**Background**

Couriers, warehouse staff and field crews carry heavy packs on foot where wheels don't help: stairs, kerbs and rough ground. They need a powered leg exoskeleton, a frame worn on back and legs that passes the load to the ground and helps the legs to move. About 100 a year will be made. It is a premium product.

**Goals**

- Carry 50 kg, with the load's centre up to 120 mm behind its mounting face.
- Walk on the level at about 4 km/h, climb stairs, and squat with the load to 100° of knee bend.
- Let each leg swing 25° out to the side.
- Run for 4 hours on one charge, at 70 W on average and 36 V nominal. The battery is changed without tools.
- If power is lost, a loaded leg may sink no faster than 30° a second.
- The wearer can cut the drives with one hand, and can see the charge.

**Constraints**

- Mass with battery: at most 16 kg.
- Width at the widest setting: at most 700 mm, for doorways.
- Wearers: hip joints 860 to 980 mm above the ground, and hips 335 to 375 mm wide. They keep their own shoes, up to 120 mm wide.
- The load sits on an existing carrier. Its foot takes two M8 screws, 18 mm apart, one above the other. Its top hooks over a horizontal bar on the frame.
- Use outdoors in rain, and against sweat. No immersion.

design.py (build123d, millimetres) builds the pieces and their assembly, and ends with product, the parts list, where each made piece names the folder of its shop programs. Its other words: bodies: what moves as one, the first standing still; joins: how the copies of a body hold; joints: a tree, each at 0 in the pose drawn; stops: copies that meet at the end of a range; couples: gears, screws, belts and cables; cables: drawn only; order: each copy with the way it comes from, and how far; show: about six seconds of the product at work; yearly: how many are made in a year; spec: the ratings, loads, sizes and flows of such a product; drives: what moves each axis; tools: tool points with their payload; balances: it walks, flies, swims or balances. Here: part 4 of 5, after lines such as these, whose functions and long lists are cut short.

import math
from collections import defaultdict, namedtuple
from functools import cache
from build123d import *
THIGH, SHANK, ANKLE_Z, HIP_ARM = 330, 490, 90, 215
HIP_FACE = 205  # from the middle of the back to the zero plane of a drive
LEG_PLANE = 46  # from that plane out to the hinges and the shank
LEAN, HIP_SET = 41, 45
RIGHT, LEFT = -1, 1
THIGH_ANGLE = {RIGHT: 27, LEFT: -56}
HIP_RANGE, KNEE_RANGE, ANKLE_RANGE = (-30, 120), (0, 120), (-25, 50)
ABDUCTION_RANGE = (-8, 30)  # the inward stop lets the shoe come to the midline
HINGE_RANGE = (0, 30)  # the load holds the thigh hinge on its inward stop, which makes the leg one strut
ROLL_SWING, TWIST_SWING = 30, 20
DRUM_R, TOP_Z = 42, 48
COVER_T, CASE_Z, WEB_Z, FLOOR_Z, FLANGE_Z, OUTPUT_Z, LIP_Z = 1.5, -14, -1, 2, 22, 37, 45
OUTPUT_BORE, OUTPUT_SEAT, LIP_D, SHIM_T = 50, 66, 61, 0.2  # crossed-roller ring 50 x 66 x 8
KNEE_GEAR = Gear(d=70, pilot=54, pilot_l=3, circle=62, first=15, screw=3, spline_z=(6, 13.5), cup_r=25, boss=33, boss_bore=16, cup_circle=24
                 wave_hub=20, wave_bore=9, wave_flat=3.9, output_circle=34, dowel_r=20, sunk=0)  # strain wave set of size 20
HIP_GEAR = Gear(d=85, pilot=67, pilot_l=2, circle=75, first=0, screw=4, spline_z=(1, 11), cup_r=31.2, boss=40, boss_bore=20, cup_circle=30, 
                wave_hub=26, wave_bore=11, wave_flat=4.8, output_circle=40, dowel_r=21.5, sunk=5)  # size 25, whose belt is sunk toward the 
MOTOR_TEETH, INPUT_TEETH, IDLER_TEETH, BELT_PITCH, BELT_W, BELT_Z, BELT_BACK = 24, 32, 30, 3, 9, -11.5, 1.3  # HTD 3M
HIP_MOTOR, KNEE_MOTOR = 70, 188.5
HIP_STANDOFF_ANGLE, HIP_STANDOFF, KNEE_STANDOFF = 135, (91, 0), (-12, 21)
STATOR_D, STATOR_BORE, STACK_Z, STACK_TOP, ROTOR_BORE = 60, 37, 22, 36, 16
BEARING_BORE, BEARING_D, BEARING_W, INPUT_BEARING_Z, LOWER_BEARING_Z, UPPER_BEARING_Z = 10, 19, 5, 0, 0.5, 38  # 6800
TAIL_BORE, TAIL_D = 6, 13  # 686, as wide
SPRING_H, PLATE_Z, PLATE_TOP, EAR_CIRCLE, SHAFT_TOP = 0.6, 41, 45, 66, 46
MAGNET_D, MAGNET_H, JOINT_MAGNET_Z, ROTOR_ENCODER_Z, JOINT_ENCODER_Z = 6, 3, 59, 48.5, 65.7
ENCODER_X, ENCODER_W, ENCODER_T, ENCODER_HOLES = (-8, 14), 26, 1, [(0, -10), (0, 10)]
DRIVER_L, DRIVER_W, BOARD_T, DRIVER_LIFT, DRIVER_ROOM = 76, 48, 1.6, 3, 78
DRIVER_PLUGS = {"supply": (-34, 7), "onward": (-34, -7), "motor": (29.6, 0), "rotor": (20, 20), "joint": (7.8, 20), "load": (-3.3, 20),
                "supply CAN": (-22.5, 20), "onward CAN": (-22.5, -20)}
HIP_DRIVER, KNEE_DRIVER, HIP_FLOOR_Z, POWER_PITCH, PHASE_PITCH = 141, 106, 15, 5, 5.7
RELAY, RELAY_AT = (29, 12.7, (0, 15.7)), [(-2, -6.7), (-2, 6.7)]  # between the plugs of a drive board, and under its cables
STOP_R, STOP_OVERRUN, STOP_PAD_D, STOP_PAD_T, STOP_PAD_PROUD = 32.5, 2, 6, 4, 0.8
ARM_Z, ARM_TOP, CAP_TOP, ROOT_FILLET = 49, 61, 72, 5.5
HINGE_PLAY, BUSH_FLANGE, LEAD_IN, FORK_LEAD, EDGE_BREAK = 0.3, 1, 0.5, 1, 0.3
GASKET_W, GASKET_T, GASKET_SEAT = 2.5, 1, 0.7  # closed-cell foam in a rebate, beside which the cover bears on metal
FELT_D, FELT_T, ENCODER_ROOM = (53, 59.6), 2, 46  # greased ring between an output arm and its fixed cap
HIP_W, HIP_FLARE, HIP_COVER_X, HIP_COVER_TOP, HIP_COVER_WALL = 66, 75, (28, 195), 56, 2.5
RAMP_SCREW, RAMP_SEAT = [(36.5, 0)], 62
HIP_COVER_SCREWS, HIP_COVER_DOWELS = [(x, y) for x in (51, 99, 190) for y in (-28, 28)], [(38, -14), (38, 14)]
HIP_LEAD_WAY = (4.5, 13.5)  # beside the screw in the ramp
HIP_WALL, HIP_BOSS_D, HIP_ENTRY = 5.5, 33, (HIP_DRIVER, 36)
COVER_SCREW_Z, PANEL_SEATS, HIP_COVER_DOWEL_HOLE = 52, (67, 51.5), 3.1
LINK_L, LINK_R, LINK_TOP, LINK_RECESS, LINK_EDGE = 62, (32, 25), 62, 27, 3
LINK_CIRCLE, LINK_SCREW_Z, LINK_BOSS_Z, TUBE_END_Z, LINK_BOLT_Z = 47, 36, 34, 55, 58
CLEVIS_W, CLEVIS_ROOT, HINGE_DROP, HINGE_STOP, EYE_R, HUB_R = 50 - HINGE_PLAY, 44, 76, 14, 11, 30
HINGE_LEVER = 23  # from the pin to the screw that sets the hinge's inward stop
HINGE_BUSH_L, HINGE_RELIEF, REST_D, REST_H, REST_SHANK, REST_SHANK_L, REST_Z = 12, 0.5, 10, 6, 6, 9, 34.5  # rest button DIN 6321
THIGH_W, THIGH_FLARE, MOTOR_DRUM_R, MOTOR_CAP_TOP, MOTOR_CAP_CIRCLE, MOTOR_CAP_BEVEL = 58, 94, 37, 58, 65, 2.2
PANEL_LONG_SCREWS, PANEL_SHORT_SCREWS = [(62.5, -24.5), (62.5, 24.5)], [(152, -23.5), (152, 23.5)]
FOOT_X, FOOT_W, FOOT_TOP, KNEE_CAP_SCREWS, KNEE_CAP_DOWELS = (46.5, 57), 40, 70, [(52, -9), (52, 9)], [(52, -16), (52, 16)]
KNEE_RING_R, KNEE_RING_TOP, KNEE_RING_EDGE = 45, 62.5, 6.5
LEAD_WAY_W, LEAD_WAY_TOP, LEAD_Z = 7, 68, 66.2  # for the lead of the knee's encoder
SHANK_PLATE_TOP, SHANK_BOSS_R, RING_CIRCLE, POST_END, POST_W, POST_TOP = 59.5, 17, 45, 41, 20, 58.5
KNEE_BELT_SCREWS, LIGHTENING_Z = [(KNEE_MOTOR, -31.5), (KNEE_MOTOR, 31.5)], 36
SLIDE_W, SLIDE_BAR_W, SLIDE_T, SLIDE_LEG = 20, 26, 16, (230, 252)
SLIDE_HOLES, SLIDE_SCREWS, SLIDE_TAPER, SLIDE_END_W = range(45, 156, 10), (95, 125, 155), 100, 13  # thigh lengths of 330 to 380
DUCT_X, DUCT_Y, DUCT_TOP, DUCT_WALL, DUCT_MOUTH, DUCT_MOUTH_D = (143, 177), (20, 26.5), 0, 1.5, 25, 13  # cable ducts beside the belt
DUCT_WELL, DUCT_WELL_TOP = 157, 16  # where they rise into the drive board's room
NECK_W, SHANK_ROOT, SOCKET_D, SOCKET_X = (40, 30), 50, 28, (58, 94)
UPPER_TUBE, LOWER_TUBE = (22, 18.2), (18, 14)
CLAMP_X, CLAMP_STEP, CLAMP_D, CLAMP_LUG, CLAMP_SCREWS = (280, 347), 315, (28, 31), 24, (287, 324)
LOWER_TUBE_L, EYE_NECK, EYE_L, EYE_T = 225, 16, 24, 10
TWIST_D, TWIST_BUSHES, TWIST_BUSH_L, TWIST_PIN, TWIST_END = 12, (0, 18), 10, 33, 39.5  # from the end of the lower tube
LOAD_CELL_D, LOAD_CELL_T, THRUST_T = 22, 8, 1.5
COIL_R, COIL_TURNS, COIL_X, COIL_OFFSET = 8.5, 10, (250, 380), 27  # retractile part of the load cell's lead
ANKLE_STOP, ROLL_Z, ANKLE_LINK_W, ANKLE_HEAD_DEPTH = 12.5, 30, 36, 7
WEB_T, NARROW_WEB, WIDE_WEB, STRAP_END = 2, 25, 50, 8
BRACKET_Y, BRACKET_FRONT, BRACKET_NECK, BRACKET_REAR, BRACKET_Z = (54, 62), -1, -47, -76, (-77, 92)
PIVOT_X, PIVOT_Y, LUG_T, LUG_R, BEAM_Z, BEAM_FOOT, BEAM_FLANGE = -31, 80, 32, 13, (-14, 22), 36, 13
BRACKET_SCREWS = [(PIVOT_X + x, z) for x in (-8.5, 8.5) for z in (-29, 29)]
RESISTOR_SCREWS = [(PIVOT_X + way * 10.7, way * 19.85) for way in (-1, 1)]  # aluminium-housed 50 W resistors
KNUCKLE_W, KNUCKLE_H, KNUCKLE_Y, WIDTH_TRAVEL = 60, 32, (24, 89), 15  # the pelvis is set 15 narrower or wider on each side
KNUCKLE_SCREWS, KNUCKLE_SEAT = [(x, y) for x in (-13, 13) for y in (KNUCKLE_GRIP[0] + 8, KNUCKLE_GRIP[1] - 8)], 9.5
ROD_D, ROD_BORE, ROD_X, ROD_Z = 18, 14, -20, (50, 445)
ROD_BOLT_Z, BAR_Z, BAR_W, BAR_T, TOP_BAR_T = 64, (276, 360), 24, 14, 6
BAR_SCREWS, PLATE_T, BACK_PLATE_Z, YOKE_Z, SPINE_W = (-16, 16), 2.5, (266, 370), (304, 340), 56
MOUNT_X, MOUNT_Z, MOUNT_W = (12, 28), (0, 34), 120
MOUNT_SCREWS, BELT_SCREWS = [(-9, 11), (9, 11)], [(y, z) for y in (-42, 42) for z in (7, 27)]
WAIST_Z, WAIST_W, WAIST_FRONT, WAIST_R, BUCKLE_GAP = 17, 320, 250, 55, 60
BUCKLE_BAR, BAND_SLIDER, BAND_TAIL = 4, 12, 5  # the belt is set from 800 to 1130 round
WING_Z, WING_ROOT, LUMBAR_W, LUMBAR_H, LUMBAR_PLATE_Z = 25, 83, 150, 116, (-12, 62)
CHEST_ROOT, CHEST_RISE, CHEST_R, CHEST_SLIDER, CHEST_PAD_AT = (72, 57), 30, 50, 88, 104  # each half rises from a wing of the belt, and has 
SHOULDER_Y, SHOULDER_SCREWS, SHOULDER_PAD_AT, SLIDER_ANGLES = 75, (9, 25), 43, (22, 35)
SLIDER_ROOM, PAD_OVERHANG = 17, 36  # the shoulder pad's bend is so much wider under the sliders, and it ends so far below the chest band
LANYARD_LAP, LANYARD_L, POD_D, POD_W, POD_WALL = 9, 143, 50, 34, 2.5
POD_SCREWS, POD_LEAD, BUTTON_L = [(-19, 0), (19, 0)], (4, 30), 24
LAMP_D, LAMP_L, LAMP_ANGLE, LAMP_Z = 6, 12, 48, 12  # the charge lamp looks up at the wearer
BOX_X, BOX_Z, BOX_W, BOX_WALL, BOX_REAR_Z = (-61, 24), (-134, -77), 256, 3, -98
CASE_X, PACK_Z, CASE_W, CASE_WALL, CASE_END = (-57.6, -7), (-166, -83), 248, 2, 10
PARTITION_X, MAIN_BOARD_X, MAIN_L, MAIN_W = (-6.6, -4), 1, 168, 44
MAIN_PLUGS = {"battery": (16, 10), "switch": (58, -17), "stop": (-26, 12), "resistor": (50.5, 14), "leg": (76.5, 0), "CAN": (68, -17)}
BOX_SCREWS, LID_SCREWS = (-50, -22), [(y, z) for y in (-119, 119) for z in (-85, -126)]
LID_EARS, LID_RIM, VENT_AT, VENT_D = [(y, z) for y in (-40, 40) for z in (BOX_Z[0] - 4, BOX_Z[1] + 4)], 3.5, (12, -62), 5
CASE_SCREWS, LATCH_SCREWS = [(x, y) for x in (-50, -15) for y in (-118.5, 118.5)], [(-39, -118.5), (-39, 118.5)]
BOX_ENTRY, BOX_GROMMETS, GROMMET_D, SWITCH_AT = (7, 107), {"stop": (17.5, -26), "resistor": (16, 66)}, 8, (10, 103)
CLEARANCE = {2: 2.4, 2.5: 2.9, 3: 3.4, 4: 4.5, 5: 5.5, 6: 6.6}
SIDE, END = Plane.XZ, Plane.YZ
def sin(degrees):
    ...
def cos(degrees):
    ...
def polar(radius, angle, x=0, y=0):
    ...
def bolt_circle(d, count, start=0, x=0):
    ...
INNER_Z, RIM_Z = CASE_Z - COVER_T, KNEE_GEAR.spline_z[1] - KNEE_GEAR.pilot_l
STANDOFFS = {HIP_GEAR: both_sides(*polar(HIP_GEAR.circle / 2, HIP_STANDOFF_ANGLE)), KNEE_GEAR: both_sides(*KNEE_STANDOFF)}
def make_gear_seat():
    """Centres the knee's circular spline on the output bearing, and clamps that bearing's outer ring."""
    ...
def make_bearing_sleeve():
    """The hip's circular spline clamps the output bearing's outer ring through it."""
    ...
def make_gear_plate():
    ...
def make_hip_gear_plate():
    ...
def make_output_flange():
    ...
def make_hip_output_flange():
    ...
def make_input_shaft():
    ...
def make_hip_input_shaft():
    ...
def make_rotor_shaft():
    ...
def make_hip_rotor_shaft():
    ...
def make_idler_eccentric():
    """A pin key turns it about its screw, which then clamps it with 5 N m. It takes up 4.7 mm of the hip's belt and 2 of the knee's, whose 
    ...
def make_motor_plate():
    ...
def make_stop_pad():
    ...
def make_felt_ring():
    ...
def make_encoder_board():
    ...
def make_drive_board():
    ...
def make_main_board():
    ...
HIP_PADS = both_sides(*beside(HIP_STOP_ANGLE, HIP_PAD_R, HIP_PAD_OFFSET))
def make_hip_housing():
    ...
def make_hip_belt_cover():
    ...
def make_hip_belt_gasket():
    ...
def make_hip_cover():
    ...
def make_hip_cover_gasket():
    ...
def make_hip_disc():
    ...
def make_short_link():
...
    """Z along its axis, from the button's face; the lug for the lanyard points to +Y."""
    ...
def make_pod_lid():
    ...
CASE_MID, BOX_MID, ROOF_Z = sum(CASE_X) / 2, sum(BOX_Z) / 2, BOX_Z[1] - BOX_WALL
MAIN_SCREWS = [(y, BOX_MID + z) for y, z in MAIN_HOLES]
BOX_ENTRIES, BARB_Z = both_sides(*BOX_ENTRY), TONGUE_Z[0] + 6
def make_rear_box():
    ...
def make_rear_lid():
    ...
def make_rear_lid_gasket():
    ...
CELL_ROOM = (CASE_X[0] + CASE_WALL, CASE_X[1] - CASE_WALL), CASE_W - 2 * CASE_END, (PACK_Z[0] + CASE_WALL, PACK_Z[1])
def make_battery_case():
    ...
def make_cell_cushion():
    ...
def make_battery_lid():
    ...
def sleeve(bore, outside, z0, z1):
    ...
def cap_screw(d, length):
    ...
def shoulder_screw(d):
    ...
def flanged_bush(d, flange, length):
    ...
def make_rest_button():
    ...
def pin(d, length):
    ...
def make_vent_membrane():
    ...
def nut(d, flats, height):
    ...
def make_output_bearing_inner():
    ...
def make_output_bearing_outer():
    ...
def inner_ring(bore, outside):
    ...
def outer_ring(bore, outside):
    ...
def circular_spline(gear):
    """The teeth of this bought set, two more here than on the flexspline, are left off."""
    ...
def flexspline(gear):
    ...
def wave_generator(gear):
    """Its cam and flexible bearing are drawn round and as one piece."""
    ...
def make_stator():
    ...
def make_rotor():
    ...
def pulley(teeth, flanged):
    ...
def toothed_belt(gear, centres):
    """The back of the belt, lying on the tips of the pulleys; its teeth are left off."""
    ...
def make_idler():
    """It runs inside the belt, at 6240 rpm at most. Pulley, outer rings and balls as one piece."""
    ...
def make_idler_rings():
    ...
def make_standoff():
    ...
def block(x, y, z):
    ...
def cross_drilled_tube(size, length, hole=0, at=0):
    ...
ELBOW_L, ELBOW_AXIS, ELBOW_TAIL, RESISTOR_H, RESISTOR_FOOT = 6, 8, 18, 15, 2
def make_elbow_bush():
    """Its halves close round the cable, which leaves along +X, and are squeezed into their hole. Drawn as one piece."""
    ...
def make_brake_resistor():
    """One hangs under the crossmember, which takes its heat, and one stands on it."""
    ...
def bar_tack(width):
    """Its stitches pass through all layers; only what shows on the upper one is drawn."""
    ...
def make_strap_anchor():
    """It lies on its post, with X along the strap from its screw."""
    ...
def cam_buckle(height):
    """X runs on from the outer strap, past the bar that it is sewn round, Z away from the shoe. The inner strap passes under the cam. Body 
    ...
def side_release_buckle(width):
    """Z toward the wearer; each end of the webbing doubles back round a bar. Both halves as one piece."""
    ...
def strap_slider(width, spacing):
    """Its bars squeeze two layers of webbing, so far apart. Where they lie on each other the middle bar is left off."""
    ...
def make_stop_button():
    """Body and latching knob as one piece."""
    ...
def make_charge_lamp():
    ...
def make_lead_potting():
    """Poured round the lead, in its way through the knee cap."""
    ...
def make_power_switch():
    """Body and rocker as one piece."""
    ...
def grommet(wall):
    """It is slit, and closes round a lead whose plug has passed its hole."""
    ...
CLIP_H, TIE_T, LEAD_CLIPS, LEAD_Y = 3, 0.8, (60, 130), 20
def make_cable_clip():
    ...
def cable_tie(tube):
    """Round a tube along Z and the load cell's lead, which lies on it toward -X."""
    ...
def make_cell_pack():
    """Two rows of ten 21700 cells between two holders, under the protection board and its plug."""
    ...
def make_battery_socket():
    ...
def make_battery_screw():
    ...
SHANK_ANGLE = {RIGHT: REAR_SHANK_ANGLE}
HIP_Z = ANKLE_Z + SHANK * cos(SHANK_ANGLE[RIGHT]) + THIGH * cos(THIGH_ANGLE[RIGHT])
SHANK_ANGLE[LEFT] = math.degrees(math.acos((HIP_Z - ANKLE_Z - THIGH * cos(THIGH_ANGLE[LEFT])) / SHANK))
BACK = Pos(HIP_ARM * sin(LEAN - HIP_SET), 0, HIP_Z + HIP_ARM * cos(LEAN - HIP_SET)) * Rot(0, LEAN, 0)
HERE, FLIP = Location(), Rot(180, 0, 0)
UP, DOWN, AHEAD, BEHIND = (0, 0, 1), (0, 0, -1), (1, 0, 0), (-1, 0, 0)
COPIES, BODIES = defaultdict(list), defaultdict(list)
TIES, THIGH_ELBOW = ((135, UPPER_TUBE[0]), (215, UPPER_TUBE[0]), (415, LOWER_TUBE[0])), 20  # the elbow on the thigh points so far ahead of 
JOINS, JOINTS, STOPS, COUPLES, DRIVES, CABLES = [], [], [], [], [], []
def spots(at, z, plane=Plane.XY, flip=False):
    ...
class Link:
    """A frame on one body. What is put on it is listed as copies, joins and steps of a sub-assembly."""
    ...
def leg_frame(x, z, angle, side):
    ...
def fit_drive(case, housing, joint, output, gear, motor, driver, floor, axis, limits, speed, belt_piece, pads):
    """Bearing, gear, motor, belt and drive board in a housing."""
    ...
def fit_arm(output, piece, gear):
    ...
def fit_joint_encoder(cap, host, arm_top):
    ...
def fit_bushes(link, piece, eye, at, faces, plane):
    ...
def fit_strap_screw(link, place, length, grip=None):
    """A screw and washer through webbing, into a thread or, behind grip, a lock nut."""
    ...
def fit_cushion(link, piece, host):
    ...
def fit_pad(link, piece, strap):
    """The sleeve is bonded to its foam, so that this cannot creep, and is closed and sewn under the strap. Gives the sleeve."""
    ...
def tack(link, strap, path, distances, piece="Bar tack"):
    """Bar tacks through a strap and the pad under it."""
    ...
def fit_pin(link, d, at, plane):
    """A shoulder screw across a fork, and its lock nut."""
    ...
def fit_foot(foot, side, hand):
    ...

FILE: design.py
def fit_leg(back, side, bracket_copy):
    hand = "Right" if side == RIGHT else "Left"
    name = hand.lower()
    thigh_angle, shank_angle = THIGH_ANGLE[side], SHANK_ANGLE[side]
    knee_x, knee_z = -THIGH * sin(thigh_angle), HIP_Z - THIGH * cos(thigh_angle)
    flexion, bend = LEAN - thigh_angle, shank_angle - thigh_angle

    # pelvis arm; the cross tubes slide in the knuckle to set the width, and are drawn clamped
    pivot = back.moved(Pos(PIVOT_X, side * PIVOT_Y) * Rot(0, 0, 90 - 90 * side))
    arm = pivot.moved(body=f"{name} pelvis arm")
    knuckle = arm.put("Knuckle", way=(0, 1, 0))
    fit_pin(arm, 12, (0, 0), END)
    pivot.free_hinge(f"{name} abduction", arm.body, (0, 0, 0), AHEAD, ABDUCTION_RANGE, [knuckle, bracket_copy])
    link = Link(arm.body, leg_frame(BACK.position.X, BACK.position.Z, LEAN - 90, side), back.steps)
    tubes = [link.put("Cross tube", Pos(x, 0, TUBE_END_Z) * Rot(0, 0, 90 + 90 * side), travel=80) for x in (0, LINK_L)]
    for tube, (x, _) in zip(tubes, KNUCKLE_TUBES[::-side]):
        arm.put("Dowel 4x8", Pos(x, TUBE_PIN_Y, KNUCKLE_H / 2 - 8), press=tube)
    arm.put("Knuckle cap", clamp=tubes)
    JOINS.extend([knuckle, tube, "clamp"] for tube in tubes)
    arm.drive_in("Screw M6x20", spots(KNUCKLE_SCREWS, KNUCKLE_SEAT))

    # hip module
    hip = Link(arm.body, leg_frame(0, HIP_Z, LEAN - HIP_SET, side), [])
    clevis = Link(f"{name} clevis", leg_frame(0, HIP_Z, thigh_angle, side), hip.steps)
    housing = hip.put("Hip housing")
    fit_drive(hip, housing, f"{name} hip", clevis, HIP_GEAR, HIP_MOTOR, HIP_DRIVER, HIP_FLOOR_Z, (0, 0, -side), [limit - flexion for limit in HIP_RANGE], 200, "Hip belt",
              spots(HIP_PADS, TOP_Z - STOP_PAD_T))
    for way in (side, -side):  # in front the cable leaves toward the drum, behind toward the wearer
        hip.moved(Plane((HIP_ENTRY[0], way * HIP_W / 2, HIP_ENTRY[1]), BEHIND if way == side else DOWN, (0, way, 0)).location).put("Elbow bush", press=housing)
    fork = fit_arm(clevis, "Hip clevis", HIP_GEAR)
    clevis.drive_in("Bush 10", [place for way in (1, -1) for place in spots([(-HINGE_DROP, LEG_PLANE)], way * CLEVIS_W / 2, SIDE, way < 0)], press=fork)
    belt_case = hip.moved(Pos(0, 0, -HIP_GEAR.sunk))
    belt_case.put("Hip belt gasket", Pos(0, 0, CASE_Z + GASKET_SEAT - GASKET_T), DOWN, glue=housing)
    guard = belt_case.put("Hip belt cover", Pos(0, 0, INNER_Z), DOWN)
    belt_case.drive_in("Button screw M3x6, thread lock", spots([*STANDOFFS[HIP_GEAR], HIP_STANDOFF], INNER_Z, flip=True))
    fit_cushion(belt_case.moved(Pos(0, 0, INNER_Z) * FLIP), "Hip pad", guard)
    hip.drive_in("Dowel 3x8", spots(HIP_COVER_DOWELS, TOP_Z - 4), press=housing)
    lid = hip.moved(aside=True)
    cover = lid.put("Hip cover")
    lid.melt_in("Insert M2", spots(ENCODER_HOLES, JOINT_ENCODER_Z, flip=True), cover)
    fit_joint_encoder(lid, cover, ARM_TOP)
    lid.put("Hip disc", Pos(HIP_MOTOR, 0), glue=cover)
    lid.put("Hip cover gasket", Pos(0, 0, TOP_Z + GASKET_SEAT - GASKET_T), DOWN, glue=cover)
    hip.fit(f"{name} hip cover", lid, UP)
    hip.drive_in("Black screw M3x10, thread lock", spots(HIP_COVER_SCREWS, COVER_SCREW_Z))
    hip.drive_in("Screw M3x20, thread lock", spots(RAMP_SCREW, RAMP_SEAT))
    hip.put("Dowel 5x10", Pos(HIP_ARM + LINK_CIRCLE / 2, 0, TOP_Z - 6), press=housing)
    Link(arm.body, link.frame, hip.steps).put("Short link")
    hip.drive_in("Screw M5x20, thread lock", spots(bolt_circle(LINK_CIRCLE, 4, 45, HIP_ARM), LINK_SCREW_Z, flip=True))
    link.fit(f"{name} hip module", hip, UP)
    link.drive_in("Link bolt", spots([(0, 0), (LINK_L, 0)], LINK_BOLT_Z))

    # thigh module; the slide is drawn screwed on at its shortest setting
    thigh = Link(f"{name} thigh", leg_frame(knee_x, knee_z, thigh_angle, side), [])
    shank = Link(f"{name} shank", leg_frame(knee_x, knee_z, shank_angle, side), thigh.steps)
    housing = thigh.put("Thigh housing")
    fit_drive(thigh, housing, f"{name} knee", shank, KNEE_GEAR, KNEE_MOTOR, KNEE_DRIVER, FLOOR_Z, (0, 0, side), [limit - bend for limit in KNEE_RANGE], 350, "Knee belt",
              spots(KNEE_PADS, POST_TOP - STOP_PAD_T))
    root = fit_arm(shank, f"{hand} shank arm", KNEE_GEAR)
    shank.put("Knee ring")
    shank.drive_in("Sunk screw M3x6, thread lock", spots(bolt_circle(RING_CIRCLE, 4), KNEE_RING_TOP))
    thigh.drive_in("Dowel 3x8", spots(KNEE_CAP_DOWELS, TOP_Z - 4), press=housing)
    lid = thigh.moved(aside=True)
    cap = lid.put("Knee cap")
    lid.put("Lead potting", way="poured", glue=cap)
    fit_joint_encoder(lid, cap, KNEE_RING_TOP)
    thigh.fit(f"{name} knee cap", lid, UP)
    thigh.drive_in("Screw M3x10, thread lock", spots(KNEE_CAP_SCREWS, COVER_SCREW_Z))
    thigh.put("Thigh panel gasket", Pos(0, 0, TOP_Z), glue=housing)
    thigh.put("Panel bulkhead", END.offset(FOOT_X[1]).location, AHEAD, 20, glue=cap)
    cap = thigh.put("Motor cap", Pos(KNEE_MOTOR, 0))
    thigh.put("Motor cap seal", Pos(KNEE_MOTOR, 0, TOP_Z + GASKET_SEAT), BEHIND, 20, glue=cap)
    thigh.drive_in("Screw M2x12, thread lock", spots(MOTOR_CAP_SCREWS, MOTOR_CAP_TOP - 2.2))
    thigh.put("Thigh panel")
    thigh.drive_in("Screw M3x25, thread lock", spots(PANEL_LONG_SCREWS, PANEL_SEATS[0]))
    thigh.drive_in("Screw M3x10, thread lock", spots(PANEL_SHORT_SCREWS, PANEL_SEATS[1]))
    thigh.put("Thigh belt gasket", Pos(0, 0, CASE_Z + GASKET_SEAT - GASKET_T), DOWN, glue=housing)
    cover = thigh.moved(aside=True)
    guard = cover.put("Thigh belt cover", Pos(0, 0, INNER_Z) if side == RIGHT else Pos(0, 0, CASE_Z) * FLIP, DOWN)
    cover.put("Cover grommet", Pos(DUCT_X[1], -side * DUCT_MOUTH, INNER_Z) * FLIP, DOWN, press=guard)  # its lips hold it
    for x in LEAD_CLIPS:
        cover.put("Cable clip", Pos(x, -side * LEAD_Y, INNER_Z) * FLIP, DOWN, glue=guard)
    thigh.fit(f"{name} belt cover", cover, DOWN)
    thigh.drive_in("Button screw M3x6, thread lock", spots(STANDOFFS[KNEE_GEAR] + KNEE_BELT_SCREWS, INNER_Z, flip=True))
    thigh.put("Elbow bush", Pos(DUCT_X[1], side * DUCT_MOUTH, INNER_Z) * Rot(0, 0, side * THIGH_ELBOW) * FLIP, DOWN, press=guard)
    slide = thigh.put("Thigh slide", way=DOWN)
    thigh.drive_in("Button screw M6x30, thread lock", spots([(x, 0) for x in SLIDE_SCREWS], INNER_Z - SLIDE_T, flip=True))
    fit_cushion(thigh.moved(Pos(0, 0, INNER_Z - SLIDE_T) * FLIP), "Thigh pad", slide)
    rest = thigh.put("Rest button", Pos(REST_X, 0, REST_Z), press=slide)
    thigh.drive_in("Hinge washer", [place for way in (1, -1) for place in spots([(HINGE_X, LEG_PLANE)], way * SLIDE_W / 2, SIDE, way < 0)], glue=slide)
    Link(thigh.body, thigh.frame, back.steps).fit(f"{name} thigh module", thigh, BEHIND)
    clevis.steps = shank.steps = back.steps
    hinge = Link(thigh.body, thigh.frame, back.steps)
    fit_pin(hinge, 10, (HINGE_X, LEG_PLANE), SIDE)
    hinge.put("Set screw M5x6, thread lock", Pos(HINGE_X, 0, LEG_PLANE + 5 + 6), travel=30)
    adjuster = clevis.put("Set screw M8x25, thread lock", Pos(HINGE_LEVER - HINGE_DROP, 0, REST_Z + 25), travel=40)
    clevis.free_hinge(f"{name} thigh hinge", thigh.body, (-HINGE_DROP, 0, LEG_PLANE), (0, 1, 0), HINGE_RANGE, [rest, adjuster], [slide, fork])

    # shank; the lower tube is drawn clamped at one length
    upper = shank.put("Upper tube", Plane((-SOCKET_X[0], 0, LEG_PLANE), (0, 1, 0), BEHIND).location, BEHIND, glue=root)
    clamp = shank.moved(Plane((0, 0, LEG_PLANE), (0, side, 0), BEHIND).location)
    collar = clamp.put("Shank clamp", clamp=upper)
    ankle_x = knee_x - SHANK * sin(shank_angle)
    lower = Link(shank.body, Plane((ankle_x, side * (HIP_FACE + LEG_PLANE), ANKLE_Z), (sin(shank_angle), 0, cos(shank_angle)), (0, 1, 0)).location, [])
    tube_end = lower.moved(Plane((TUBE_START, 0, 0), (0, 1, 0), AHEAD).location)
    tube = tube_end.put("Lower tube")
    for z in TWIST_BUSHES[::-1]:
        tube_end.put("Twist bush", Pos(0, 0, z), DOWN, glue=tube)
    tube_end.put("Load cell", Pos(0, 0, -LOAD_CELL_T), DOWN, glue=tube)  # all of the leg's load passes through it
    tube_end.put("Thrust washer", Pos(0, 0, EYE_L - TUBE_START), DOWN)
    twist = lower.moved(body=f"{name} ankle eye")
    eye = twist.put("Ankle eye", way=BEHIND)
    cross_pin = lower.put("Dowel 4x18", Pos(TUBE_START + TWIST_PIN, 0, -LOWER_TUBE[0] / 2), glue=tube)
    fit_bushes(twist, "Bush 8", eye, (0, 0), (-EYE_T / 2, EYE_T / 2), Plane.XY)
    lower.free_hinge(f"{name} ankle twist", twist.body, (TUBE_START, 0, 0), (side, 0, 0), (-TWIST_SWING, TWIST_SWING), [eye, cross_pin])
    shank.fit(f"{name} lower shank", lower, BEHIND, 160)
    JOINS.append([collar, tube, "clamp"])
    clamp.drive_in("Screw M5x12", spots([(CLAMP_SCREW_X, z) for z in CLAMP_SCREWS], CLAMP_SEAT, SIDE))
    for distance, d in TIES:
        shank.put(f"Cable tie {d}", Plane((-distance, 0, LEG_PLANE), UP, BEHIND).location, "tied", tie=upper if d == UPPER_TUBE[0] else tube)

    # ankle and foot
    ankle = Link(f"{name} ankle", Pos(ankle_x, side * (HIP_FACE + LEG_PLANE)), back.steps)
    upright = ankle.moved(Rot(0, 0, 90 + 90 * side))
    post = upright.put("Ankle link", way=DOWN)
    fit_bushes(upright, "Bush 8", post, (0, ROLL_Z), (-EYE_T / 2, EYE_T / 2), END)
    upright.drive_in("Shoulder screw 8x20, thread lock", spots([(0, ANKLE_Z)], ANKLE_HEAD, SIDE))
    twist.free_hinge(f"{name} ankle pitch", ankle.body, (0, 0, 0), DOWN, [limit - shank_angle for limit in ANKLE_RANGE], [post, eye])
    foot = ankle.moved(body=f"{name} foot", aside=True)
    heel = fit_foot(foot, side, hand)
    ankle.fit(f"{name} foot", foot, DOWN)
    ankle.moved(body=foot.body).drive_in("Shoulder screw 8x20, thread lock", spots([(0, ROLL_Z)], ANKLE_HEAD, END))
    ankle.free_hinge(f"{name} ankle roll", foot.body, (0, 0, ROLL_Z), (side, 0, 0), (-ROLL_SWING, ROLL_SWING), [heel, post])
    return hip, thigh, shank


RESISTORS = [Pos(0, 0, BEAM_Z[0]) * FLIP, Pos(0, 0, BEAM_Z[1])]


def fit_frame(back):
    beam = back.put("Crossmember")
    for place in RESISTORS:
        seat = back.moved(place)
        seat.put("Brake resistor")
        seat.drive_in("Screw M3x6, thread lock", spots(RESISTOR_SCREWS, RESISTOR_FOOT))
    brackets = {}
    for side, hand in ((RIGHT, "Right"), (LEFT, "Left")):
        brackets[side] = back.put(f"{hand} bracket", way=(0, side, 0))
        back.drive_in("Sunk screw M6x20, thread lock", spots(BRACKET_SCREWS, -side * BRACKET_Y[1], SIDE, side == LEFT))
        fit_bushes(back, "Bush 12", beam, (side * PIVOT_Y, 0), LUG_X, END)
    rod_block = back.put("Rod block")
    rods = [back.put("Back rod", Pos(*at, ROD_Z[0]), clamp=rod_block) for at in RODS]
    for side in (RIGHT, LEFT):
        back.drive_in("Black screw M6x40, thread lock", spots([(ROD_X, ROD_BOLT_Z)], -side * ROD_BOLT_Y, SIDE, side == LEFT))
    for z in BAR_Z:
        back.put("Rod bar", Pos(ROD_X, 0, z), travel=200, clamp=rods)
    back.put("Top bar", Pos(ROD_X, 0, ROD_Z[1]), glue=rods)
    plate = back.put("Back plate", END.offset(BACK_PLATE_X).location, AHEAD)
    back.drive_in("Button screw M5x25, thread lock", spots(BAR_HOLES, HARNESS_BACK, END))
    fit_cushion(back.moved(END.offset(HARNESS_BACK).location), "Back pad", plate)
    back.put("Lumbar mount", way=AHEAD)
    back.drive_in("Screw M5x20, thread lock", spots(MOUNT_SCREWS, LUG_X[1] + 10, END))
    return brackets


def fit_rear_box(back):
    bench = back.moved(aside=True)
    box = bench.put("Rear box")
    bench.melt_in("Insert M3", spots(MAIN_SCREWS, MAIN_BOARD_X, END) + spots(LID_SCREWS + LID_EARS, BOX_X[1], END), box)
    bench.put("Battery socket", way=DOWN, glue=box)
    bench.put("Main board", END.location * Pos(0, BOX_MID, MAIN_BOARD_X), AHEAD)
    bench.drive_in("Button screw M3x6, thread lock", spots(MAIN_SCREWS, MAIN_BOARD_X + BOARD_T, END))
    for at in BOX_ENTRIES:
        bench.put("Elbow bush", Pos(*at, BOX_Z[1]) * Rot(0, 0, 180), press=box)
    bench.put("Power switch", Pos(*SWITCH_AT, BOX_Z[0]) * Rot(180, 0, 90), DOWN, snap=box)
    bench.drive_in("Box grommet", spots(BOX_GROMMETS.values(), BOX_Z[1]), press=box)  # its lips hold it
    bench.put("Vent membrane", Pos(*VENT_AT, BOX_Z[0]) * FLIP, DOWN, glue=box)
    bench.put("Rear lid gasket", END.offset(BOX_X[1]).location, AHEAD, glue=box)
    bench.put("Rear lid", way=AHEAD)
    bench.drive_in("Black screw M3x8", spots(LID_SCREWS + LID_EARS, BOX_X[1] + POD_WALL, END))
    back.fit("rear box", bench, DOWN)
    back.drive_in("Sunk screw M4x12, thread lock", spots([(x, side * BOX_SCREW_Y) for x in BOX_SCREWS for side in (RIGHT, LEFT)], ROOF_Z, flip=True), 80)
    return box


def fit_battery(back, box):
    bench = back.moved(aside=True)
    case = bench.put("Battery case")
    bench.melt_in("Insert M3", spots(CASE_SCREWS, PACK_Z[1]), case)
    bench.melt_in("Insert M4", spots(LATCH_SCREWS, PACK_Z[1]), case)
    bench.put("Cell cushion", Pos(0, 0, CELL_ROOM[2][0]), glue=case)
    bench.put("Cell pack")
    bench.put("Battery lid")
    bench.drive_in("Sunk screw M3x8", spots(CASE_SCREWS, ROOF_Z))
    back.fit("battery", bench, DOWN)
    JOINS.append([case, box, "snap"])
    back.drive_in("Battery screw", spots(LATCH_SCREWS, BOX_Z[1]), 25)


def fit_harness(back):
    """It is sewn up as a whole, and then screwed to lumbar mount and back plate."""
    harness, reverse = back.moved(aside=True), Rot(0, 0, 180)
    front = harness.moved(Plane((WAIST_FRONT, 0, WAIST_Z), (0, 1, 0), BEHIND).location)
    laid = Pos(BUCKLE_GAP / 2, 0, -BUCKLE_BAR - WEB_T / 2) * Rot(0, 180, 0) * along(TAIL_PATH, WEB_T, path_length(TAIL_PATH)).inverse()
    on_belt = laid * along(TAIL_PATH, WEB_T, path_length(TAIL_PATH[:2]) + BAND_SLIDER) * Pos(0, 0, -FOLD_R)
    front.put("Belt buckle")
    sliders = [front.put("Belt slider", turn * on_belt) for turn in (HERE, reverse)]
    belt = front.put("Waist belt", laid, "threaded", press=sliders)  # sliders hold by friction, here and below
    wings, path = {}, STRAPS["Waist belt"][0]
    for side, turn in ((LEFT, HERE), (RIGHT, reverse)):
        tip = Plane((WAIST_FRONT - WEB_T / 2 - WAIST_R, side * (WAIST_W / 2 - PAD_DEPTH), WING_Z), BEHIND, (0, -side, 0))
        wings[side] = fit_pad(harness.moved(tip.location), "Belt pad", belt)
        tack(front.moved(turn * laid), belt, path, [path_length(path[:6]) + distance for distance in (25, 62, 99)] + [path_length(path[:8]) + 10], "Bar tack, wide")

    chest, path = harness.moved(CHEST), STRAPS["Chest band"][0]
    chest.put("Chest buckle", Plane((CHEST_FLANK + CHEST_R + WEB_T / 2, 0, 0), (0, 1, 0), BEHIND).location)
    for side in (RIGHT, LEFT):
        half = chest.moved(Plane((0, side * (WAIST_W + WEB_T) / 2, 0), AHEAD, (0, -side, 0)).location)
        band = half.put("Chest band", way="threaded", press=half.put("Chest slider", Pos(CHEST_SLIDER, 0, WEB_T / 2 - FOLD_R), DOWN), sew=wings[side])
        fit_pad(half.moved(Pos(CHEST_PAD_AT, 0, WEB_T / 2 + CHEST_PAD_DEPTH)), "Chest pad", band)
        tack(half, band, path, (8, 14, 20, CHEST_PAD_AT + 20, CHEST_FLANK - 5))

    crest = path_length(SHOULDER_PATH[:3])
    on_chest = lambda angle: along(SHOULDER_PATH, WEB_T, crest + SHOULDER_PATH[3][0] * math.radians(angle))
    straps = {}
    for side in (RIGHT, LEFT):
        strap = harness.moved(Pos(0, side * SHOULDER_Y) * SHOULDER)
        sliders = [strap.put("Strap slider", on_chest(angle) * Pos(0, 0, -LAYER / 2)) for angle in SLIDER_ANGLES]
        copy = strap.put("Shoulder strap", way="threaded", press=sliders)
        fit_pad(strap.moved(on_chest(SHOULDER_PATH[3][1]) * Pos(CHEST_DROP + PAD_OVERHANG, 0, PAD_DEPTH) * reverse), "Shoulder pad", copy)
        tack(strap, copy, SHOULDER_PATH, (SHOULDER_PATH[0] - 5, crest - 45, crest - 15))
        straps[side] = Link(back.body, strap.frame, back.steps), copy

    back.put("Lumbar plate", END.offset(MOUNT_X[1]).location, AHEAD)
    back.fit("harness", harness, AHEAD)
    for place in spots(BELT_SCREWS, LUMBAR_X + WEB_T, END):
        fit_strap_screw(back, place, 10)
    fit_cushion(back.moved(END.offset(LUMBAR_X + WEB_T).location), "Lumbar pad", belt)
    for strap, _ in straps.values():
        for distance in SHOULDER_SCREWS:
            fit_strap_screw(strap, Pos(distance, 0, WEB_T), 12, WEB_T + PLATE_T)

    # the stop button hangs plumb from the right shoulder strap
    strap, copy = straps[RIGHT]
    lanyard = strap.moved(on_chest(90 - LEAN) * Rot(0, 0, 180) * Pos(-LANYARD_L, 0, -LAYER - 1.5 * WEB_T))
    lanyard.put("Lanyard", way=DOWN, sew=copy)
    pod = lanyard.moved(Plane((STRAP_END - POD_EYE, 0, WEB_T), DOWN, (0, -1, 0)).location * Pos(0, 0, -POD_W / 2), aside=True)
    shell = pod.put("Stop pod")
    pod.melt_in("Insert M3", spots(POD_SCREWS, POD_W - POD_WALL), shell)
    pod.put("Stop button", FLIP, DOWN)
    pod.put("Stop button nut", Pos(0, 0, POD_WALL))
    pod.drive_in("Charge lamp", [LAMP_SEAT.location], glue=shell)
    pod.put("Pod lid")
    pod.drive_in("Button screw M3x6, thread lock", spots(POD_SCREWS, POD_W))
    lanyard.fit("stop pod", pod, UP, 40)
    fit_strap_screw(lanyard, Pos(STRAP_END, 0) * FLIP, 12, WEB_T + POD_LUG)
    return strap, pod


back = Link("back", BACK, [])
brackets = fit_frame(back)
rear_box = fit_rear_box(back)
legs = {side: fit_leg(back, side, brackets[side]) for side in (RIGHT, LEFT)}
right_strap, pod = fit_harness(back)
fit_battery(back, rear_box)


# ---------------------------------------------------------------- wiring
# Rails:
#   battery 36 V (30 to 42), 30 A   cell pack, blade socket, 2.5 mm2 pair, main board's XT60 plug and 30 A fuse
#   leg bus 36 V, 12 A a leg        main board, through a common switch, the leg's own switch and its 15 A fuse; a 7 mm cable with a 1.5 mm2 pair
#                                   on XT30 plugs and a CAN pair on GH plugs, to the hip's board, and another on to the knee's
#   gates, relays 12 V, 0.3 A       step-down converter on each drive board
#   logic 3.3 V, 0.3 A              step-down converter on each board
# Loads and inputs:
#   4 motors, 10 A rated, 20 A peak three-phase bridge on the drive board beside each; three 1.5 mm2 PTFE leads, Mega-Fit plug
#   4 rotor and 4 joint encoders    SPI inputs of that drive board; six-core leads, SH and GH plugs
#   2 load cells                    bridge amplifier on the knee's drive board; four-core lead down the shank, GH plug
#   2 brake resistors, 10 ohm each  in parallel on the main board's chopper: 405 W at 45 V, when a full battery takes no charge; 0.5 mm2 leads, XT30 plug
#   stop button, two contacts       one opens the common switch, the other both legs' switches; four cores of a six-core lead, GH plug
#   charge lamp, red and green      two outputs of the main board, on the other two cores: green, amber below 40%, red below 20%, flashing on a fault
#   sounder                         on the main board; it warns from 10%, some twenty minutes before the pack shuts off, and on a fault
#   power switch                    enables the main board's converter, without which the switches stay open; two-core lead, GH plug
# The drives have no holding brakes and no fans. One that is stopped or has no supply shorts its windings: a capacitor of its own holds the three
# low-side transistors on for over 20 s, with no driver or logic alive, and two relays, closed at rest, short the windings for as long as the supply
# is gone. So a loaded leg sinks at some 20 degrees a second on a stair, and faster near full bend.
# Every plug passes its hole or notch, and a split bush or grommet then closes round its lead.

TRUNK, CORE, PHASE, SIGNAL, THIN = 7, 2.4, 2, 2.5, 1.5
POWER_PLUG_H, PHASE_PLUG_H, SIGNAL_PLUG_H = [BOARD_T + height for height in (14, 15, 4)]
LOOPS = {RIGHT: [(65, 95), (-25, 95), (275, 65)], LEFT: [(85, 200), (45, 195), (230, 65)]}
POLES = ((-1, "red"), (1, "black"))


def cable(d, *runs, finish="black rubber"):
    CABLES.append({"d": d, "finish": finish, "through": [point for run in runs for point in run]})

def wire_drive(case, motor, driver, floor, joint_lead):
    """Motor and encoder leads. Gives the drive board's frame."""
    level = floor + DRIVER_LIFT
    board, reach, (x, _) = case.moved(Pos(driver, 0, level) * Rot(0, 0, 180 * (motor < driver))), abs(motor - driver), DRIVER_PLUGS["motor"]
    for (i, j), y, colour in (((1, 1), 4, "yellow"), ((-1, 1), 0, "red"), ((1, -1), -4, "blue")):
        plug, z = (x + i * PHASE_PITCH / 2, j * PHASE_PITCH / 2), STACK_TOP + 2 - level
        cable(PHASE, board.run((reach - 27.25, y, z), (*plug, max(z, PHASE_PLUG_H + 11)), (*plug, PHASE_PLUG_H)), finish=f"{colour} plastic")
    plug, z = DRIVER_PLUGS["rotor"], ROTOR_ENCODER_Z - 1.8 - level
    cable(SIGNAL, board.run((reach - ENCODER_X[1], 0, z), (30, 0, z), (*plug, z), (*plug, SIGNAL_PLUG_H)))
    x, y = [place * math.copysign(1, motor - driver) for place in DRIVER_PLUGS["joint"]]
    cable(SIGNAL, case.run(*joint_lead, (driver + x, y, joint_lead[-1][2]), (driver + x, y, level + SIGNAL_PLUG_H)))
    return board


def wire_bus(board, name, approach, widest=40):
    """The power cores and the CAN pair, from the end of a cable's jacket to their plugs. approach gives the first corners of the k-th."""
    x, y = DRIVER_PLUGS[name]
    ends = [(CORE, f"{colour} rubber", (x, y - way * POWER_PITCH / 2), POWER_PLUG_H) for way, colour in POLES]
    for k, (d, finish, plug, height) in enumerate([*ends, (THIN, "grey plastic", DRIVER_PLUGS[f"{name} CAN"], SIGNAL_PLUG_H)]):
        corners = approach(k)
        cable(d, board.run(*corners, (*plug, corners[-1][2]), (*plug, height), widest=widest), finish=finish)


def wire_leg(side, hip, thigh, shank):
    lead_z, (x, z), flank = JOINT_ENCODER_Z - ENCODER_T - 1.5, HIP_ENTRY, HIP_W / 2 + ELBOW_AXIS
    rising = [(ENCODER_X[1], 0, lead_z), (ENCODER_X[1] + 2.5, 0, lead_z), (ENCODER_ROOM / 2 - 2, 0, LEAD_Z)]
    y = -sum(HIP_LEAD_WAY) / 2
    board = wire_drive(hip, HIP_MOTOR, HIP_DRIVER, HIP_FLOOR_Z, [rising[0], (21, y, LEAD_Z), (32.5, y, LEAD_Z), (46, y, 50.5), (54, y, 50.5), (64, -20, 50.5)])
    at, level = HIP_DRIVER - x, z - HIP_FLOOR_Z - DRIVER_LIFT
    for name in ("supply", "onward"):  # the two bus plugs are alike, and each cable takes the nearer
        way = math.copysign(1, DRIVER_PLUGS[name][1])
        wire_bus(board, name, lambda k: [(at + 2.5 * (1 - k), way * (HIP_W / 2 - ELBOW_L), level), (at + 2.5 * (1 - k), way * (8 + 4 * k), level + 3), (-14, way * (8 + 4 * k), level + 8)])
    board = wire_drive(thigh, KNEE_MOTOR, KNEE_DRIVER, FLOOR_Z, [*rising, (72, 0, LEAD_Z)])
    level, mouth, lane = FLOOR_Z + DRIVER_LIFT, DUCT_X[1] - KNEE_DRIVER, sum(DUCT_Y) / 2

    def through_duct(k):
        """The power cores lie side by side under the duct's top, and the CAN pair under them."""
        y, z, well = side * (lane + (-1.4, 1.4, 0)[k]), DUCT_TOP - (1.7, 1.7, 4.2)[k] - level, DUCT_X[0] + (4, 4, 1.5)[k] - KNEE_DRIVER
        start = mouth - 2.4 * (k == 2), y + side * (DUCT_MOUTH - lane) / 2
        return [(*start, INNER_Z + ELBOW_L - level), (*start, z), (DUCT_WELL + 2 - KNEE_DRIVER, y, z), (well, y, z), (well, y, 5), (well - 10, y - 6 * side, 26), (20, y - 8 * side, 26)]

    wire_bus(board, "supply" if side == LEFT else "onward", through_duct, 8)

    # from the box to the hip, in a bow of 220 under the cross tubes; full abduction at the widest setting spans 175
    x0, y0, z0 = BOX_ENTRY[0] - ELBOW_TAIL, side * BOX_ENTRY[1], BOX_Z[1] + ELBOW_AXIS
    cable(TRUNK, back.run((x0, y0, z0), (-70, y0, z0 + 6), (-70, side * 144, z0 + 4)),
          hip.run((x + 40, -side * (flank + 30), -20), (x, -side * flank, -28), (x, -side * flank, z - ELBOW_TAIL)))

    # from the hip to the thigh, in a loop of 355 in front of the drum: enough for the hip's whole range, also with the longest thigh or the thigh hinge on its outer stop
    (first, second, third), y = [(along_link, side * ahead) for along_link, ahead in LOOPS[side]], side * flank
    elbow_z = INNER_Z - ELBOW_AXIS
    cable(TRUNK, hip.run((x - ELBOW_TAIL, y, z), (x - 56, y, z), (*first, z - 12), (*second, z - 24)),
          thigh.run((*third, elbow_z + 10), *[(*polar(reach, side * THIGH_ELBOW, DUCT_X[1], side * DUCT_MOUTH), elbow_z) for reach in (ELBOW_TAIL + 36, ELBOW_TAIL)]))

    # the load cell's lead crosses the knee on its axis; its coil, 540 of lead, spans the 130 to 250 between the ties, and still hangs slack when the tube is drawn out
    (upper, lower), under = [LEG_PLANE - d / 2 - 1.4 for d, _ in (UPPER_TUBE, LOWER_TUBE)], INNER_Z - CLIP_H
    plug, cell = (KNEE_DRIVER + DRIVER_PLUGS["load"][0], DRIVER_PLUGS["load"][1]), TUBE_START - LOAD_CELL_T / 2 - SHANK
    x, y, well, duct_z, pitch = DUCT_X[1], -side * DUCT_MOUTH, DUCT_X[0] + 4, DUCT_TOP - 3, (COIL_X[1] - COIL_X[0]) / COIL_TURNS
    coil = []
    for angle in range(0, 360 * COIL_TURNS + 1, 90):
        at = (-COIL_X[0] - pitch * angle / 360, COIL_R * sin(angle), LEG_PLANE - COIL_OFFSET + COIL_R * cos(angle))
        coil += shank.heading(at, (-pitch / (2 * math.pi), COIL_R * cos(angle), -COIL_R * sin(angle)))
    cable(SIGNAL, thigh.run((*plug, level + SIGNAL_PLUG_H), (*plug, 34), (136, -side * 16, 34), (well, -side * lane, 10), (well, -side * lane, duct_z),
                            (DUCT_WELL + 2, -side * lane, duct_z), (x, y, duct_z), (x, y, CASE_Z + 2), widest=8),
          thigh.run((x, y, INNER_Z - 0.5), (x, y, under - 7), (x - 20, -side * LEAD_Y, under - 7), (LEAD_CLIPS[1] + 14, -side * LEAD_Y, under), (LEAD_CLIPS[0] - 12, -side * LEAD_Y, under), widest=9),
          thigh.heading((0, 0, under - 4), (*polar(1, 180 + side * (SHANK_ANGLE[side] - THIGH_ANGLE[side]) / 2), 0)),
          shank.run((-50, 0, under), (-116, 0, upper), (-TIES[1][0] - 5, 0, upper)), shank.heading((14 - COIL_X[0], -COIL_R, upper - 4), BEHIND), coil,
          shank.heading((-14 - COIL_X[1], COIL_R, lower - 5), BEHIND),
          shank.run((5 - TIES[2][0], 0, lower), (-425, 0, lower), (cell + 14, 0, lower - 14), (cell, 0, lower - 12), (cell, 0, LEG_PLANE - LOAD_CELL_D / 2)))


def wire_back():
    on_board = lambda x, y, z: (MAIN_BOARD_X + z, x, BOX_MID + y)
    (x, y), z = MAIN_PLUGS["battery"], BOARD_T + 4
    for way, colour in ((1, "red"), (-1, "black")):
        hood, column = BOX_Z[1] + 8, MAIN_BOARD_X + z
        cable(3, back.run((CASE_MID + 6, -way * 3.6, hood), (column, -way * 3.6, hood), on_board(-way * 3.6, y - way * 3.6, z), on_board(x, y - way * 3.6, z)), finish=f"{colour} rubber")
    for side, (x, y) in zip((RIGHT, LEFT), BOX_ENTRIES):
        entry, plug = BOX_Z[1] - ELBOW_L, (side * MAIN_PLUGS["CAN"][0], MAIN_PLUGS["CAN"][1])
        for way, colour in POLES:
            pole = way * side * POWER_PITCH / 2
            cable(CORE, back.run(on_board(side * (MAIN_PLUGS["leg"][0] + 14), pole, z), (x, y - 0.3 * side * pole, BOX_MID + pole), (x, y - 0.6 * side * pole, entry)), finish=f"{colour} rubber")
        cable(THIN, back.run(on_board(*plug, SIGNAL_PLUG_H), on_board(*plug, 16), (x + 7, y - side * 4, BOX_MID + 2), (x + 3, y, entry)), finish="grey plastic")
    plug = MAIN_PLUGS["switch"]
    cable(SIGNAL, back.run((*SWITCH_AT, BOX_Z[0] + 17.1), (*SWITCH_AT, BOX_Z[0] + 32), (19, 78, BOX_Z[0] + 26), on_board(*plug, 20), on_board(*plug, SIGNAL_PLUG_H)))
    (x, y), (u, v) = BOX_GROMMETS["resistor"], MAIN_PLUGS["resistor"]
    for way, colour in POLES:  # from one plug to each resistor, in front of the crossmember
        lane, start = y + 0.8 * way, on_board(u + way * POWER_PITCH / 2, v, POWER_PLUG_H)
        for place, shift in zip(RESISTORS, (-0.8, 0.8)):
            end = (PIVOT_X + 2 * way, 25, (place * Pos(0, 0, RESISTOR_H / 2)).position.Z)
            cable(THIN, back.run(start, (BOX_X[1] - 2, start[1] + 2, BOX_MID + v), (x + shift, lane, BOX_MID + v + 2), (x + shift, lane, -62), (-6, 35 + way, -50), (-6, 35 + way, end[2]), (end[0], 35 + way, end[2]), end),
                  finish=f"{colour} rubber")

    # the stop button's lead rides over the right shoulder strap and down the lanyard
    plug, grommet_at, lift = MAIN_PLUGS["stop"], BOX_GROMMETS["stop"], LAYER + WEB_T / 2 + 4
    crest, lap = path_length(SHOULDER_PATH[:3]), SHOULDER_PATH[3][0] * math.radians(90 - LEAN - LANYARD_LAP)
    stations = [0, SHOULDER_PATH[0], SHOULDER_PATH[0] + 43, path_length(SHOULDER_PATH[:2]), crest, crest + lap / 2, crest + lap]
    behind, aside = HARNESS_BACK + WEB_T / 2 - lift, POD_LEAD[1] - POD_W / 2
    cable(3, back.run(on_board(*plug, SIGNAL_PLUG_H), (*grommet_at, BOX_MID + plug[1]), (*grommet_at, -55), (3, grommet_at[1], -15), (3, grommet_at[1], 110),
                      (behind, -SHOULDER_Y - aside, 220), (behind, -SHOULDER_Y - aside, 280)),
          *[right_strap.moved(along(SHOULDER_PATH, WEB_T, distance)).heading((0, aside, -lift), AHEAD) for distance in stations],
          pod.run((POD_LEAD[0], 150, POD_LEAD[1]), (POD_LEAD[0], 11, POD_LEAD[1]), (POD_LEAD[0], 1, BUTTON_L)))
    lamp = polar(POD_D / 2 - LAMP_L + 1.5, LAMP_ANGLE)  # its two cores leave the jacket at the button
    cable(THIN, pod.run((POD_LEAD[0] + 2, 0, BUTTON_L), (POD_LEAD[0] + 2, 0, POD_LEAD[1]), (*lamp, POD_LEAD[1]), (*lamp, LAMP_Z + LAMP_D / 2)))


for side, links in legs.items():
    wire_leg(side, *links)
wire_back()


def copies(piece, shape):
    return [place * shape for place in COPIES[piece]]


if __name__ == "__main__":
    assembly = Compound(children=[
        *copies("Crossmember", make_crossmember()),  # Crossmember
        *copies("Right bracket", make_right_bracket()),  # Right bracket
        *copies("Left bracket", make_left_bracket()),  # Left bracket
        *copies("Rod block", make_rod_block()),  # Rod block
        *copies("Rod bar", make_rod_bar()),  # Rod bar
        *copies("Top bar", make_top_bar()),  # Top bar
        *copies("Back plate", make_back_plate()),  # Back plate
        *copies("Back pad", make_back_pad()),  # Back pad
        *copies("Back pad cover", make_back_pad_cover()),  # Back pad cover
        *copies("Lumbar mount", make_lumbar_mount()),  # Lumbar mount
        *copies("Lumbar plate", make_lumbar_plate()),  # Lumbar plate
        *copies("Lumbar pad", make_lumbar_pad()),  # Lumbar pad
        *copies("Lumbar pad cover", make_lumbar_pad_cover()),  # Lumbar pad cover
        *copies("Waist belt", make_waist_belt()),  # Waist belt
        *copies("Chest band", make_chest_band()),  # Chest band
        *copies("Belt pad", make_belt_pad()),  # Belt pad
        *copies("Belt pad cover", make_belt_pad_cover()),  # Belt pad cover
        *copies("Shoulder pad", make_shoulder_pad()),  # Shoulder pad
        *copies("Shoulder pad cover", make_shoulder_pad_cover()),  # Shoulder pad cover
        *copies("Chest pad", make_chest_pad()),  # Chest pad
        *copies("Chest pad cover", make_chest_pad_cover()),  # Chest pad cover
        *copies("Shoulder strap", make_shoulder_strap()),  # Shoulder strap
        *copies("Lanyard", make_lanyard()),  # Lanyard
        *copies("Stop pod", make_stop_pod()),  # Stop pod
        *copies("Pod lid", make_pod_lid()),  # Pod lid
        *copies("Rear box", make_rear_box()),  # Rear box
        *copies("Rear lid", make_rear_lid()),  # Rear lid
        *copies("Rear lid gasket", make_rear_lid_gasket()),  # Rear lid gasket
        *copies("Battery case", make_battery_case()),  # Battery case
        *copies("Battery lid", make_battery_lid()),  # Battery lid
        *copies("Cell cushion", make_cell_cushion()),  # Cell cushion
        *copies("Main board", make_main_board()),  # Main board
        *copies("Knuckle", make_knuckle()),  # Knuckle
        *copies("Knuckle cap", make_knuckle_cap()),  # Knuckle cap
        *copies("Cross tube", make_cross_tube()),  # Cross tube
        *copies("Link bolt", make_link_bolt()),  # Link bolt
        *copies("Short link", make_short_link()),  # Short link
        *copies("Hip housing", make_hip_housing()),  # Hip housing
        *copies("Hip cover", make_hip_cover()),  # Hip cover
        *copies("Hip cover gasket", make_hip_cover_gasket()),  # Hip cover gasket
        *copies("Hip disc", make_hip_disc()),  # Hip disc
        *copies("Hip belt cover", make_hip_belt_cover()),  # Hip belt cover
        *copies("Hip belt gasket", make_hip_belt_gasket()),  # Hip belt gasket
        *copies("Hip pad", make_hip_pad()),  # Hip pad
        *copies("Hip pad cover", make_hip_pad_cover()),  # Hip pad cover
        *copies("Hip clevis", make_hip_clevis()),  # Hip clevis
        *copies("Thigh slide", make_thigh_slide()),  # Thigh slide
        *copies("Thigh pad", make_thigh_pad()),  # Thigh pad
        *copies("Thigh pad cover", make_thigh_pad_cover()),  # Thigh pad cover
        *copies("Thigh housing", make_thigh_housing()),  # Thigh housing
        *copies("Thigh belt cover", make_thigh_belt_cover()),  # Thigh belt cover
        *copies("Thigh belt gasket", make_thigh_belt_gasket()),  # Thigh belt gasket
        *copies("Thigh panel", make_thigh_panel()),  # Thigh panel
        *copies("Thigh panel gasket", make_thigh_panel_gasket()),  # Thigh panel gasket
        *copies("Panel bulkhead", make_panel_bulkhead()),  # Panel bulkhead
        *copies("Motor cap", make_motor_cap()),  # Motor cap
        *copies("Motor cap seal", make_motor_cap_seal()),  # Motor cap seal
        *copies("Knee cap", make_knee_cap()),  # Knee cap
        *copies("Knee ring", make_knee_ring()),  # Knee ring
        *copies("Right shank arm", make_right_shank_arm()),  # Right shank arm
        *copies("Left shank arm", make_left_shank_arm()),  # Left shank arm
        *copies("Shank clamp", make_shank_clamp()),  # Shank clamp
        *copies("Ankle eye", make_ankle_eye()),  # Ankle eye
        *copies("Ankle link", make_ankle_link()),  # Ankle link
        *copies("Right heel block", make_right_heel_block()),  # Right heel block
        *copies("Left heel block", make_left_heel_block()),  # Left heel block
        *copies("Right sole plate", make_right_sole_plate()),  # Right sole plate
        *copies("Left sole plate", make_left_sole_plate()),  # Left sole plate
        *copies("Toe plate", make_toe_plate()),  # Toe plate
        *copies("Strap post", make_strap_post()),  # Strap post
        *copies("Tread", make_tread()),  # Tread
        *copies("Toe tread", make_toe_tread()),  # Toe tread
        *copies("Toe leaf", make_toe_leaf()),  # Toe leaf
        *copies("Heel strap, outer", make_outer_heel_strap()),  # Heel strap, outer
        *copies("Heel strap, inner", make_inner_heel_strap()),  # Heel strap, inner
        *copies("Instep strap, outer", make_outer_instep_strap()),  # Instep strap, outer
        *copies("Instep strap, inner", make_inner_instep_strap()),  # Instep strap, inner
        *copies("Toe strap, outer", make_outer_toe_strap()),  # Toe strap, outer
        *copies("Toe strap, inner", make_inner_toe_strap()),  # Toe strap, inner
        *copies("Rotor shaft", make_rotor_shaft()),  # Rotor shaft
        *copies("Rotor shaft, hip", make_hip_rotor_shaft()),  # Rotor shaft, hip
        *copies("Input shaft", make_input_shaft()),  # Input shaft
        *copies("Input shaft, hip", make_hip_input_shaft()),  # Input shaft, hip
        *copies("Gear seat", make_gear_seat()),  # Gear seat
        *copies("Bearing sleeve", make_bearing_sleeve()),  # Bearing sleeve
        *copies("Gear plate", make_gear_plate()),  # Gear plate
        *copies("Gear plate, hip", make_hip_gear_plate()),  # Gear plate, hip
        *copies("Output flange", make_output_flange()),  # Output flange
        *copies("Output flange, hip", make_hip_output_flange()),  # Output flange, hip
        *copies("Motor plate", make_motor_plate()),  # Motor plate
        *copies("Idler eccentric", make_idler_eccentric()),  # Idler eccentric
        *copies("Stop pad", make_stop_pad()),  # Stop pad
        *copies("Felt ring", make_felt_ring()),  # Felt ring
        *copies("Encoder board", make_encoder_board()),  # Encoder board
        *copies("Drive board", make_drive_board()),  # Drive board
        *copies("Back rod", cross_drilled_tube((ROD_D, ROD_BORE), ROD_Z[1] - ROD_Z[0], CLEARANCE[6], ROD_BOLT_Z - ROD_Z[0])),  # Back rod
        *copies("Upper tube", cross_drilled_tube(UPPER_TUBE, CLAMP_STEP - SOCKET_X[0])),  # Upper tube
        *copies("Lower tube", cross_drilled_tube(LOWER_TUBE, LOWER_TUBE_L, 4.05, TWIST_PIN)),  # Lower tube
        *copies("Circular spline", circular_spline(KNEE_GEAR)),  # Circular spline
        *copies("Flexspline", flexspline(KNEE_GEAR)),  # Flexspline
        *copies("Wave generator", wave_generator(KNEE_GEAR)),  # Wave generator
        *copies("Circular spline, hip", circular_spline(HIP_GEAR)),  # Circular spline, hip
        *copies("Flexspline, hip", flexspline(HIP_GEAR)),  # Flexspline, hip
        *copies("Wave generator, hip", wave_generator(HIP_GEAR)),  # Wave generator, hip
        *copies("Output bearing inner ring", make_output_bearing_inner()),  # Output bearing inner ring
        *copies("Output bearing outer ring", make_output_bearing_outer()),  # Output bearing outer ring
        *copies("Inner ring shim", sleeve(OUTPUT_BORE + 0.2, 56, OUTPUT_Z - SHIM_T, OUTPUT_Z)),  # Inner ring shim
        *copies("Outer ring shim", sleeve(60, OUTPUT_SEAT - 0.2, OUTPUT_Z - SHIM_T, OUTPUT_Z)),  # Outer ring shim
        *copies("Motor stator", make_stator()),  # Motor stator
        *copies("Motor rotor", make_rotor()),  # Motor rotor
        *copies("Bearing 6800 inner ring", inner_ring(BEARING_BORE, BEARING_D)),  # Bearing 6800 inner ring
        *copies("Bearing 6800 outer ring", outer_ring(BEARING_BORE, BEARING_D)),  # Bearing 6800 outer ring
        *copies("Bearing 686 inner ring", inner_ring(TAIL_BORE, TAIL_D)),  # Bearing 686 inner ring
        *copies("Bearing 686 outer ring", outer_ring(TAIL_BORE, TAIL_D)),  # Bearing 686 outer ring
        *copies("Wave spring", sleeve(15.5, BEARING_D - 0.3, 0, SPRING_H)),  # Wave spring
        *copies("Motor pulley", pulley(MOTOR_TEETH, flanged=True)),  # Motor pulley
        *copies("Input pulley", pulley(INPUT_TEETH, flanged=False)),  # Input pulley
        *copies("Hip belt", toothed_belt(HIP_GEAR, HIP_MOTOR)),  # Hip belt
        *copies("Knee belt", toothed_belt(KNEE_GEAR, KNEE_MOTOR)),  # Knee belt
        *copies("Pulley washer", sleeve(3.2, 12, 0, 0.8)),  # Pulley washer
        *copies("Belt idler", make_idler()),  # Belt idler
        *copies("Belt idler inner rings", make_idler_rings()),  # Belt idler inner rings
        *copies("Encoder magnet", pin(MAGNET_D, MAGNET_H)),  # Encoder magnet
        *copies("Thermal pad", block(26, 40, (0, DRIVER_LIFT))),  # Thermal pad
        *copies("Short relay", block(*RELAY)),  # Short relay
        *copies("Cover standoff", make_standoff()),  # Cover standoff
        *copies("Elbow bush", make_elbow_bush()),  # Elbow bush
        *copies("Brake resistor", make_brake_resistor()),  # Brake resistor
        *copies("Load cell", sleeve(TWIST_D + 0.3, LOAD_CELL_D, 0, LOAD_CELL_T)),  # Load cell
        *copies("Thrust washer", sleeve(TWIST_D + 0.2, LOAD_CELL_D, 0, THRUST_T)),  # Thrust washer
        *copies("Twist bush", sleeve(TWIST_D + 0.04, LOWER_TUBE[1] - 0.05, 0, TWIST_BUSH_L)),  # Twist bush
        *copies("Instep buckle", cam_buckle(14)),  # Instep buckle
        *copies("Cam buckle", cam_buckle(7)),  # Cam buckle
        *copies("Strap anchor", make_strap_anchor()),  # Strap anchor
        *copies("Bar tack", bar_tack(NARROW_WEB)),  # Bar tack
        *copies("Bar tack, wide", bar_tack(WIDE_WEB)),  # Bar tack, wide
        *copies("Belt buckle", side_release_buckle(WIDE_WEB)),  # Belt buckle
        *copies("Chest buckle", side_release_buckle(NARROW_WEB)),  # Chest buckle
        *copies("Strap slider", strap_slider(NARROW_WEB, LAYER)),  # Strap slider
        *copies("Belt slider", strap_slider(WIDE_WEB, 2 * FOLD_R)),  # Belt slider
        *copies("Chest slider", strap_slider(NARROW_WEB, 2 * FOLD_R)),  # Chest slider
        *copies("Stop button", make_stop_button()),  # Stop button
        *copies("Stop button nut", nut(16, 19, 3)),  # Stop button nut
        *copies("Charge lamp", make_charge_lamp()),  # Charge lamp
        *copies("Power switch", make_power_switch()),  # Power switch
        *copies("Box grommet", grommet(BOX_WALL)),  # Box grommet
        *copies("Cover grommet", grommet(COVER_T)),  # Cover grommet
        *copies("Vent membrane", make_vent_membrane()),  # Vent membrane
        *copies("Lead potting", make_lead_potting()),  # Lead potting
        *copies("Cable clip", make_cable_clip()),  # Cable clip
        *copies("Cable tie 22", cable_tie(UPPER_TUBE[0])),  # Cable tie 22
        *copies("Cable tie 18", cable_tie(LOWER_TUBE[0])),  # Cable tie 18
        *copies("Cell pack", make_cell_pack()),  # Cell pack
        *copies("Battery socket", make_battery_socket()),  # Battery socket
        *copies("Battery screw", make_battery_screw()),  # Battery screw
        *copies("Bush 12", flanged_bush(12, 20, 11)),  # Bush 12
        *copies("Bush 10", sleeve(10.04, 12.05, -HINGE_BUSH_L, 0)),  # Bush 10
        *copies("Bush 8", flanged_bush(8, 15, 4.5)),  # Bush 8
        *copies("Hinge washer", sleeve(10.2, 18, 0, BUSH_FLANGE)),  # Hinge washer
        *copies("Rest button", make_rest_button()),  # Rest button
        *copies("Shoulder screw 12x60", shoulder_screw(12)),  # Shoulder screw 12x60
        *copies("Shoulder screw 10x50", shoulder_screw(10)),  # Shoulder screw 10x50
        *copies("Shoulder screw 8x20, thread lock", shoulder_screw(8)),  # Shoulder screw 8x20, thread lock
        *copies("Dowel 3x8", pin(3, 8)),  # Dowel 3x8
        *copies("Dowel 4x8", pin(4, 8)),  # Dowel 4x8
        *copies("Dowel 4x10", pin(4, 10)),  # Dowel 4x10
        *copies("Dowel 4x18", pin(4, 18)),  # Dowel 4x18
        *copies("Dowel 5x10", pin(5, 10)),  # Dowel 5x10
        *copies("Screw M2x4, thread lock", cap_screw(2, 4)),  # Screw M2x4, thread lock
        *copies("Screw M2x12, thread lock", cap_screw(2, 12)),  # Screw M2x12, thread lock
        *copies("Screw M2.5x10, thread lock", cap_screw(2.5, 10)),  # Screw M2.5x10, thread lock
        *copies("Screw M3x6, thread lock", cap_screw(3, 6)),  # Screw M3x6, thread lock
        *copies("Screw M3x10, thread lock", cap_screw(3, 10)),  # Screw M3x10, thread lock
        *copies("Screw M3x12, thread lock", cap_screw(3, 12)),  # Screw M3x12, thread lock
        *copies("Screw M3x16, thread lock", cap_screw(3, 16)),  # Screw M3x16, thread lock
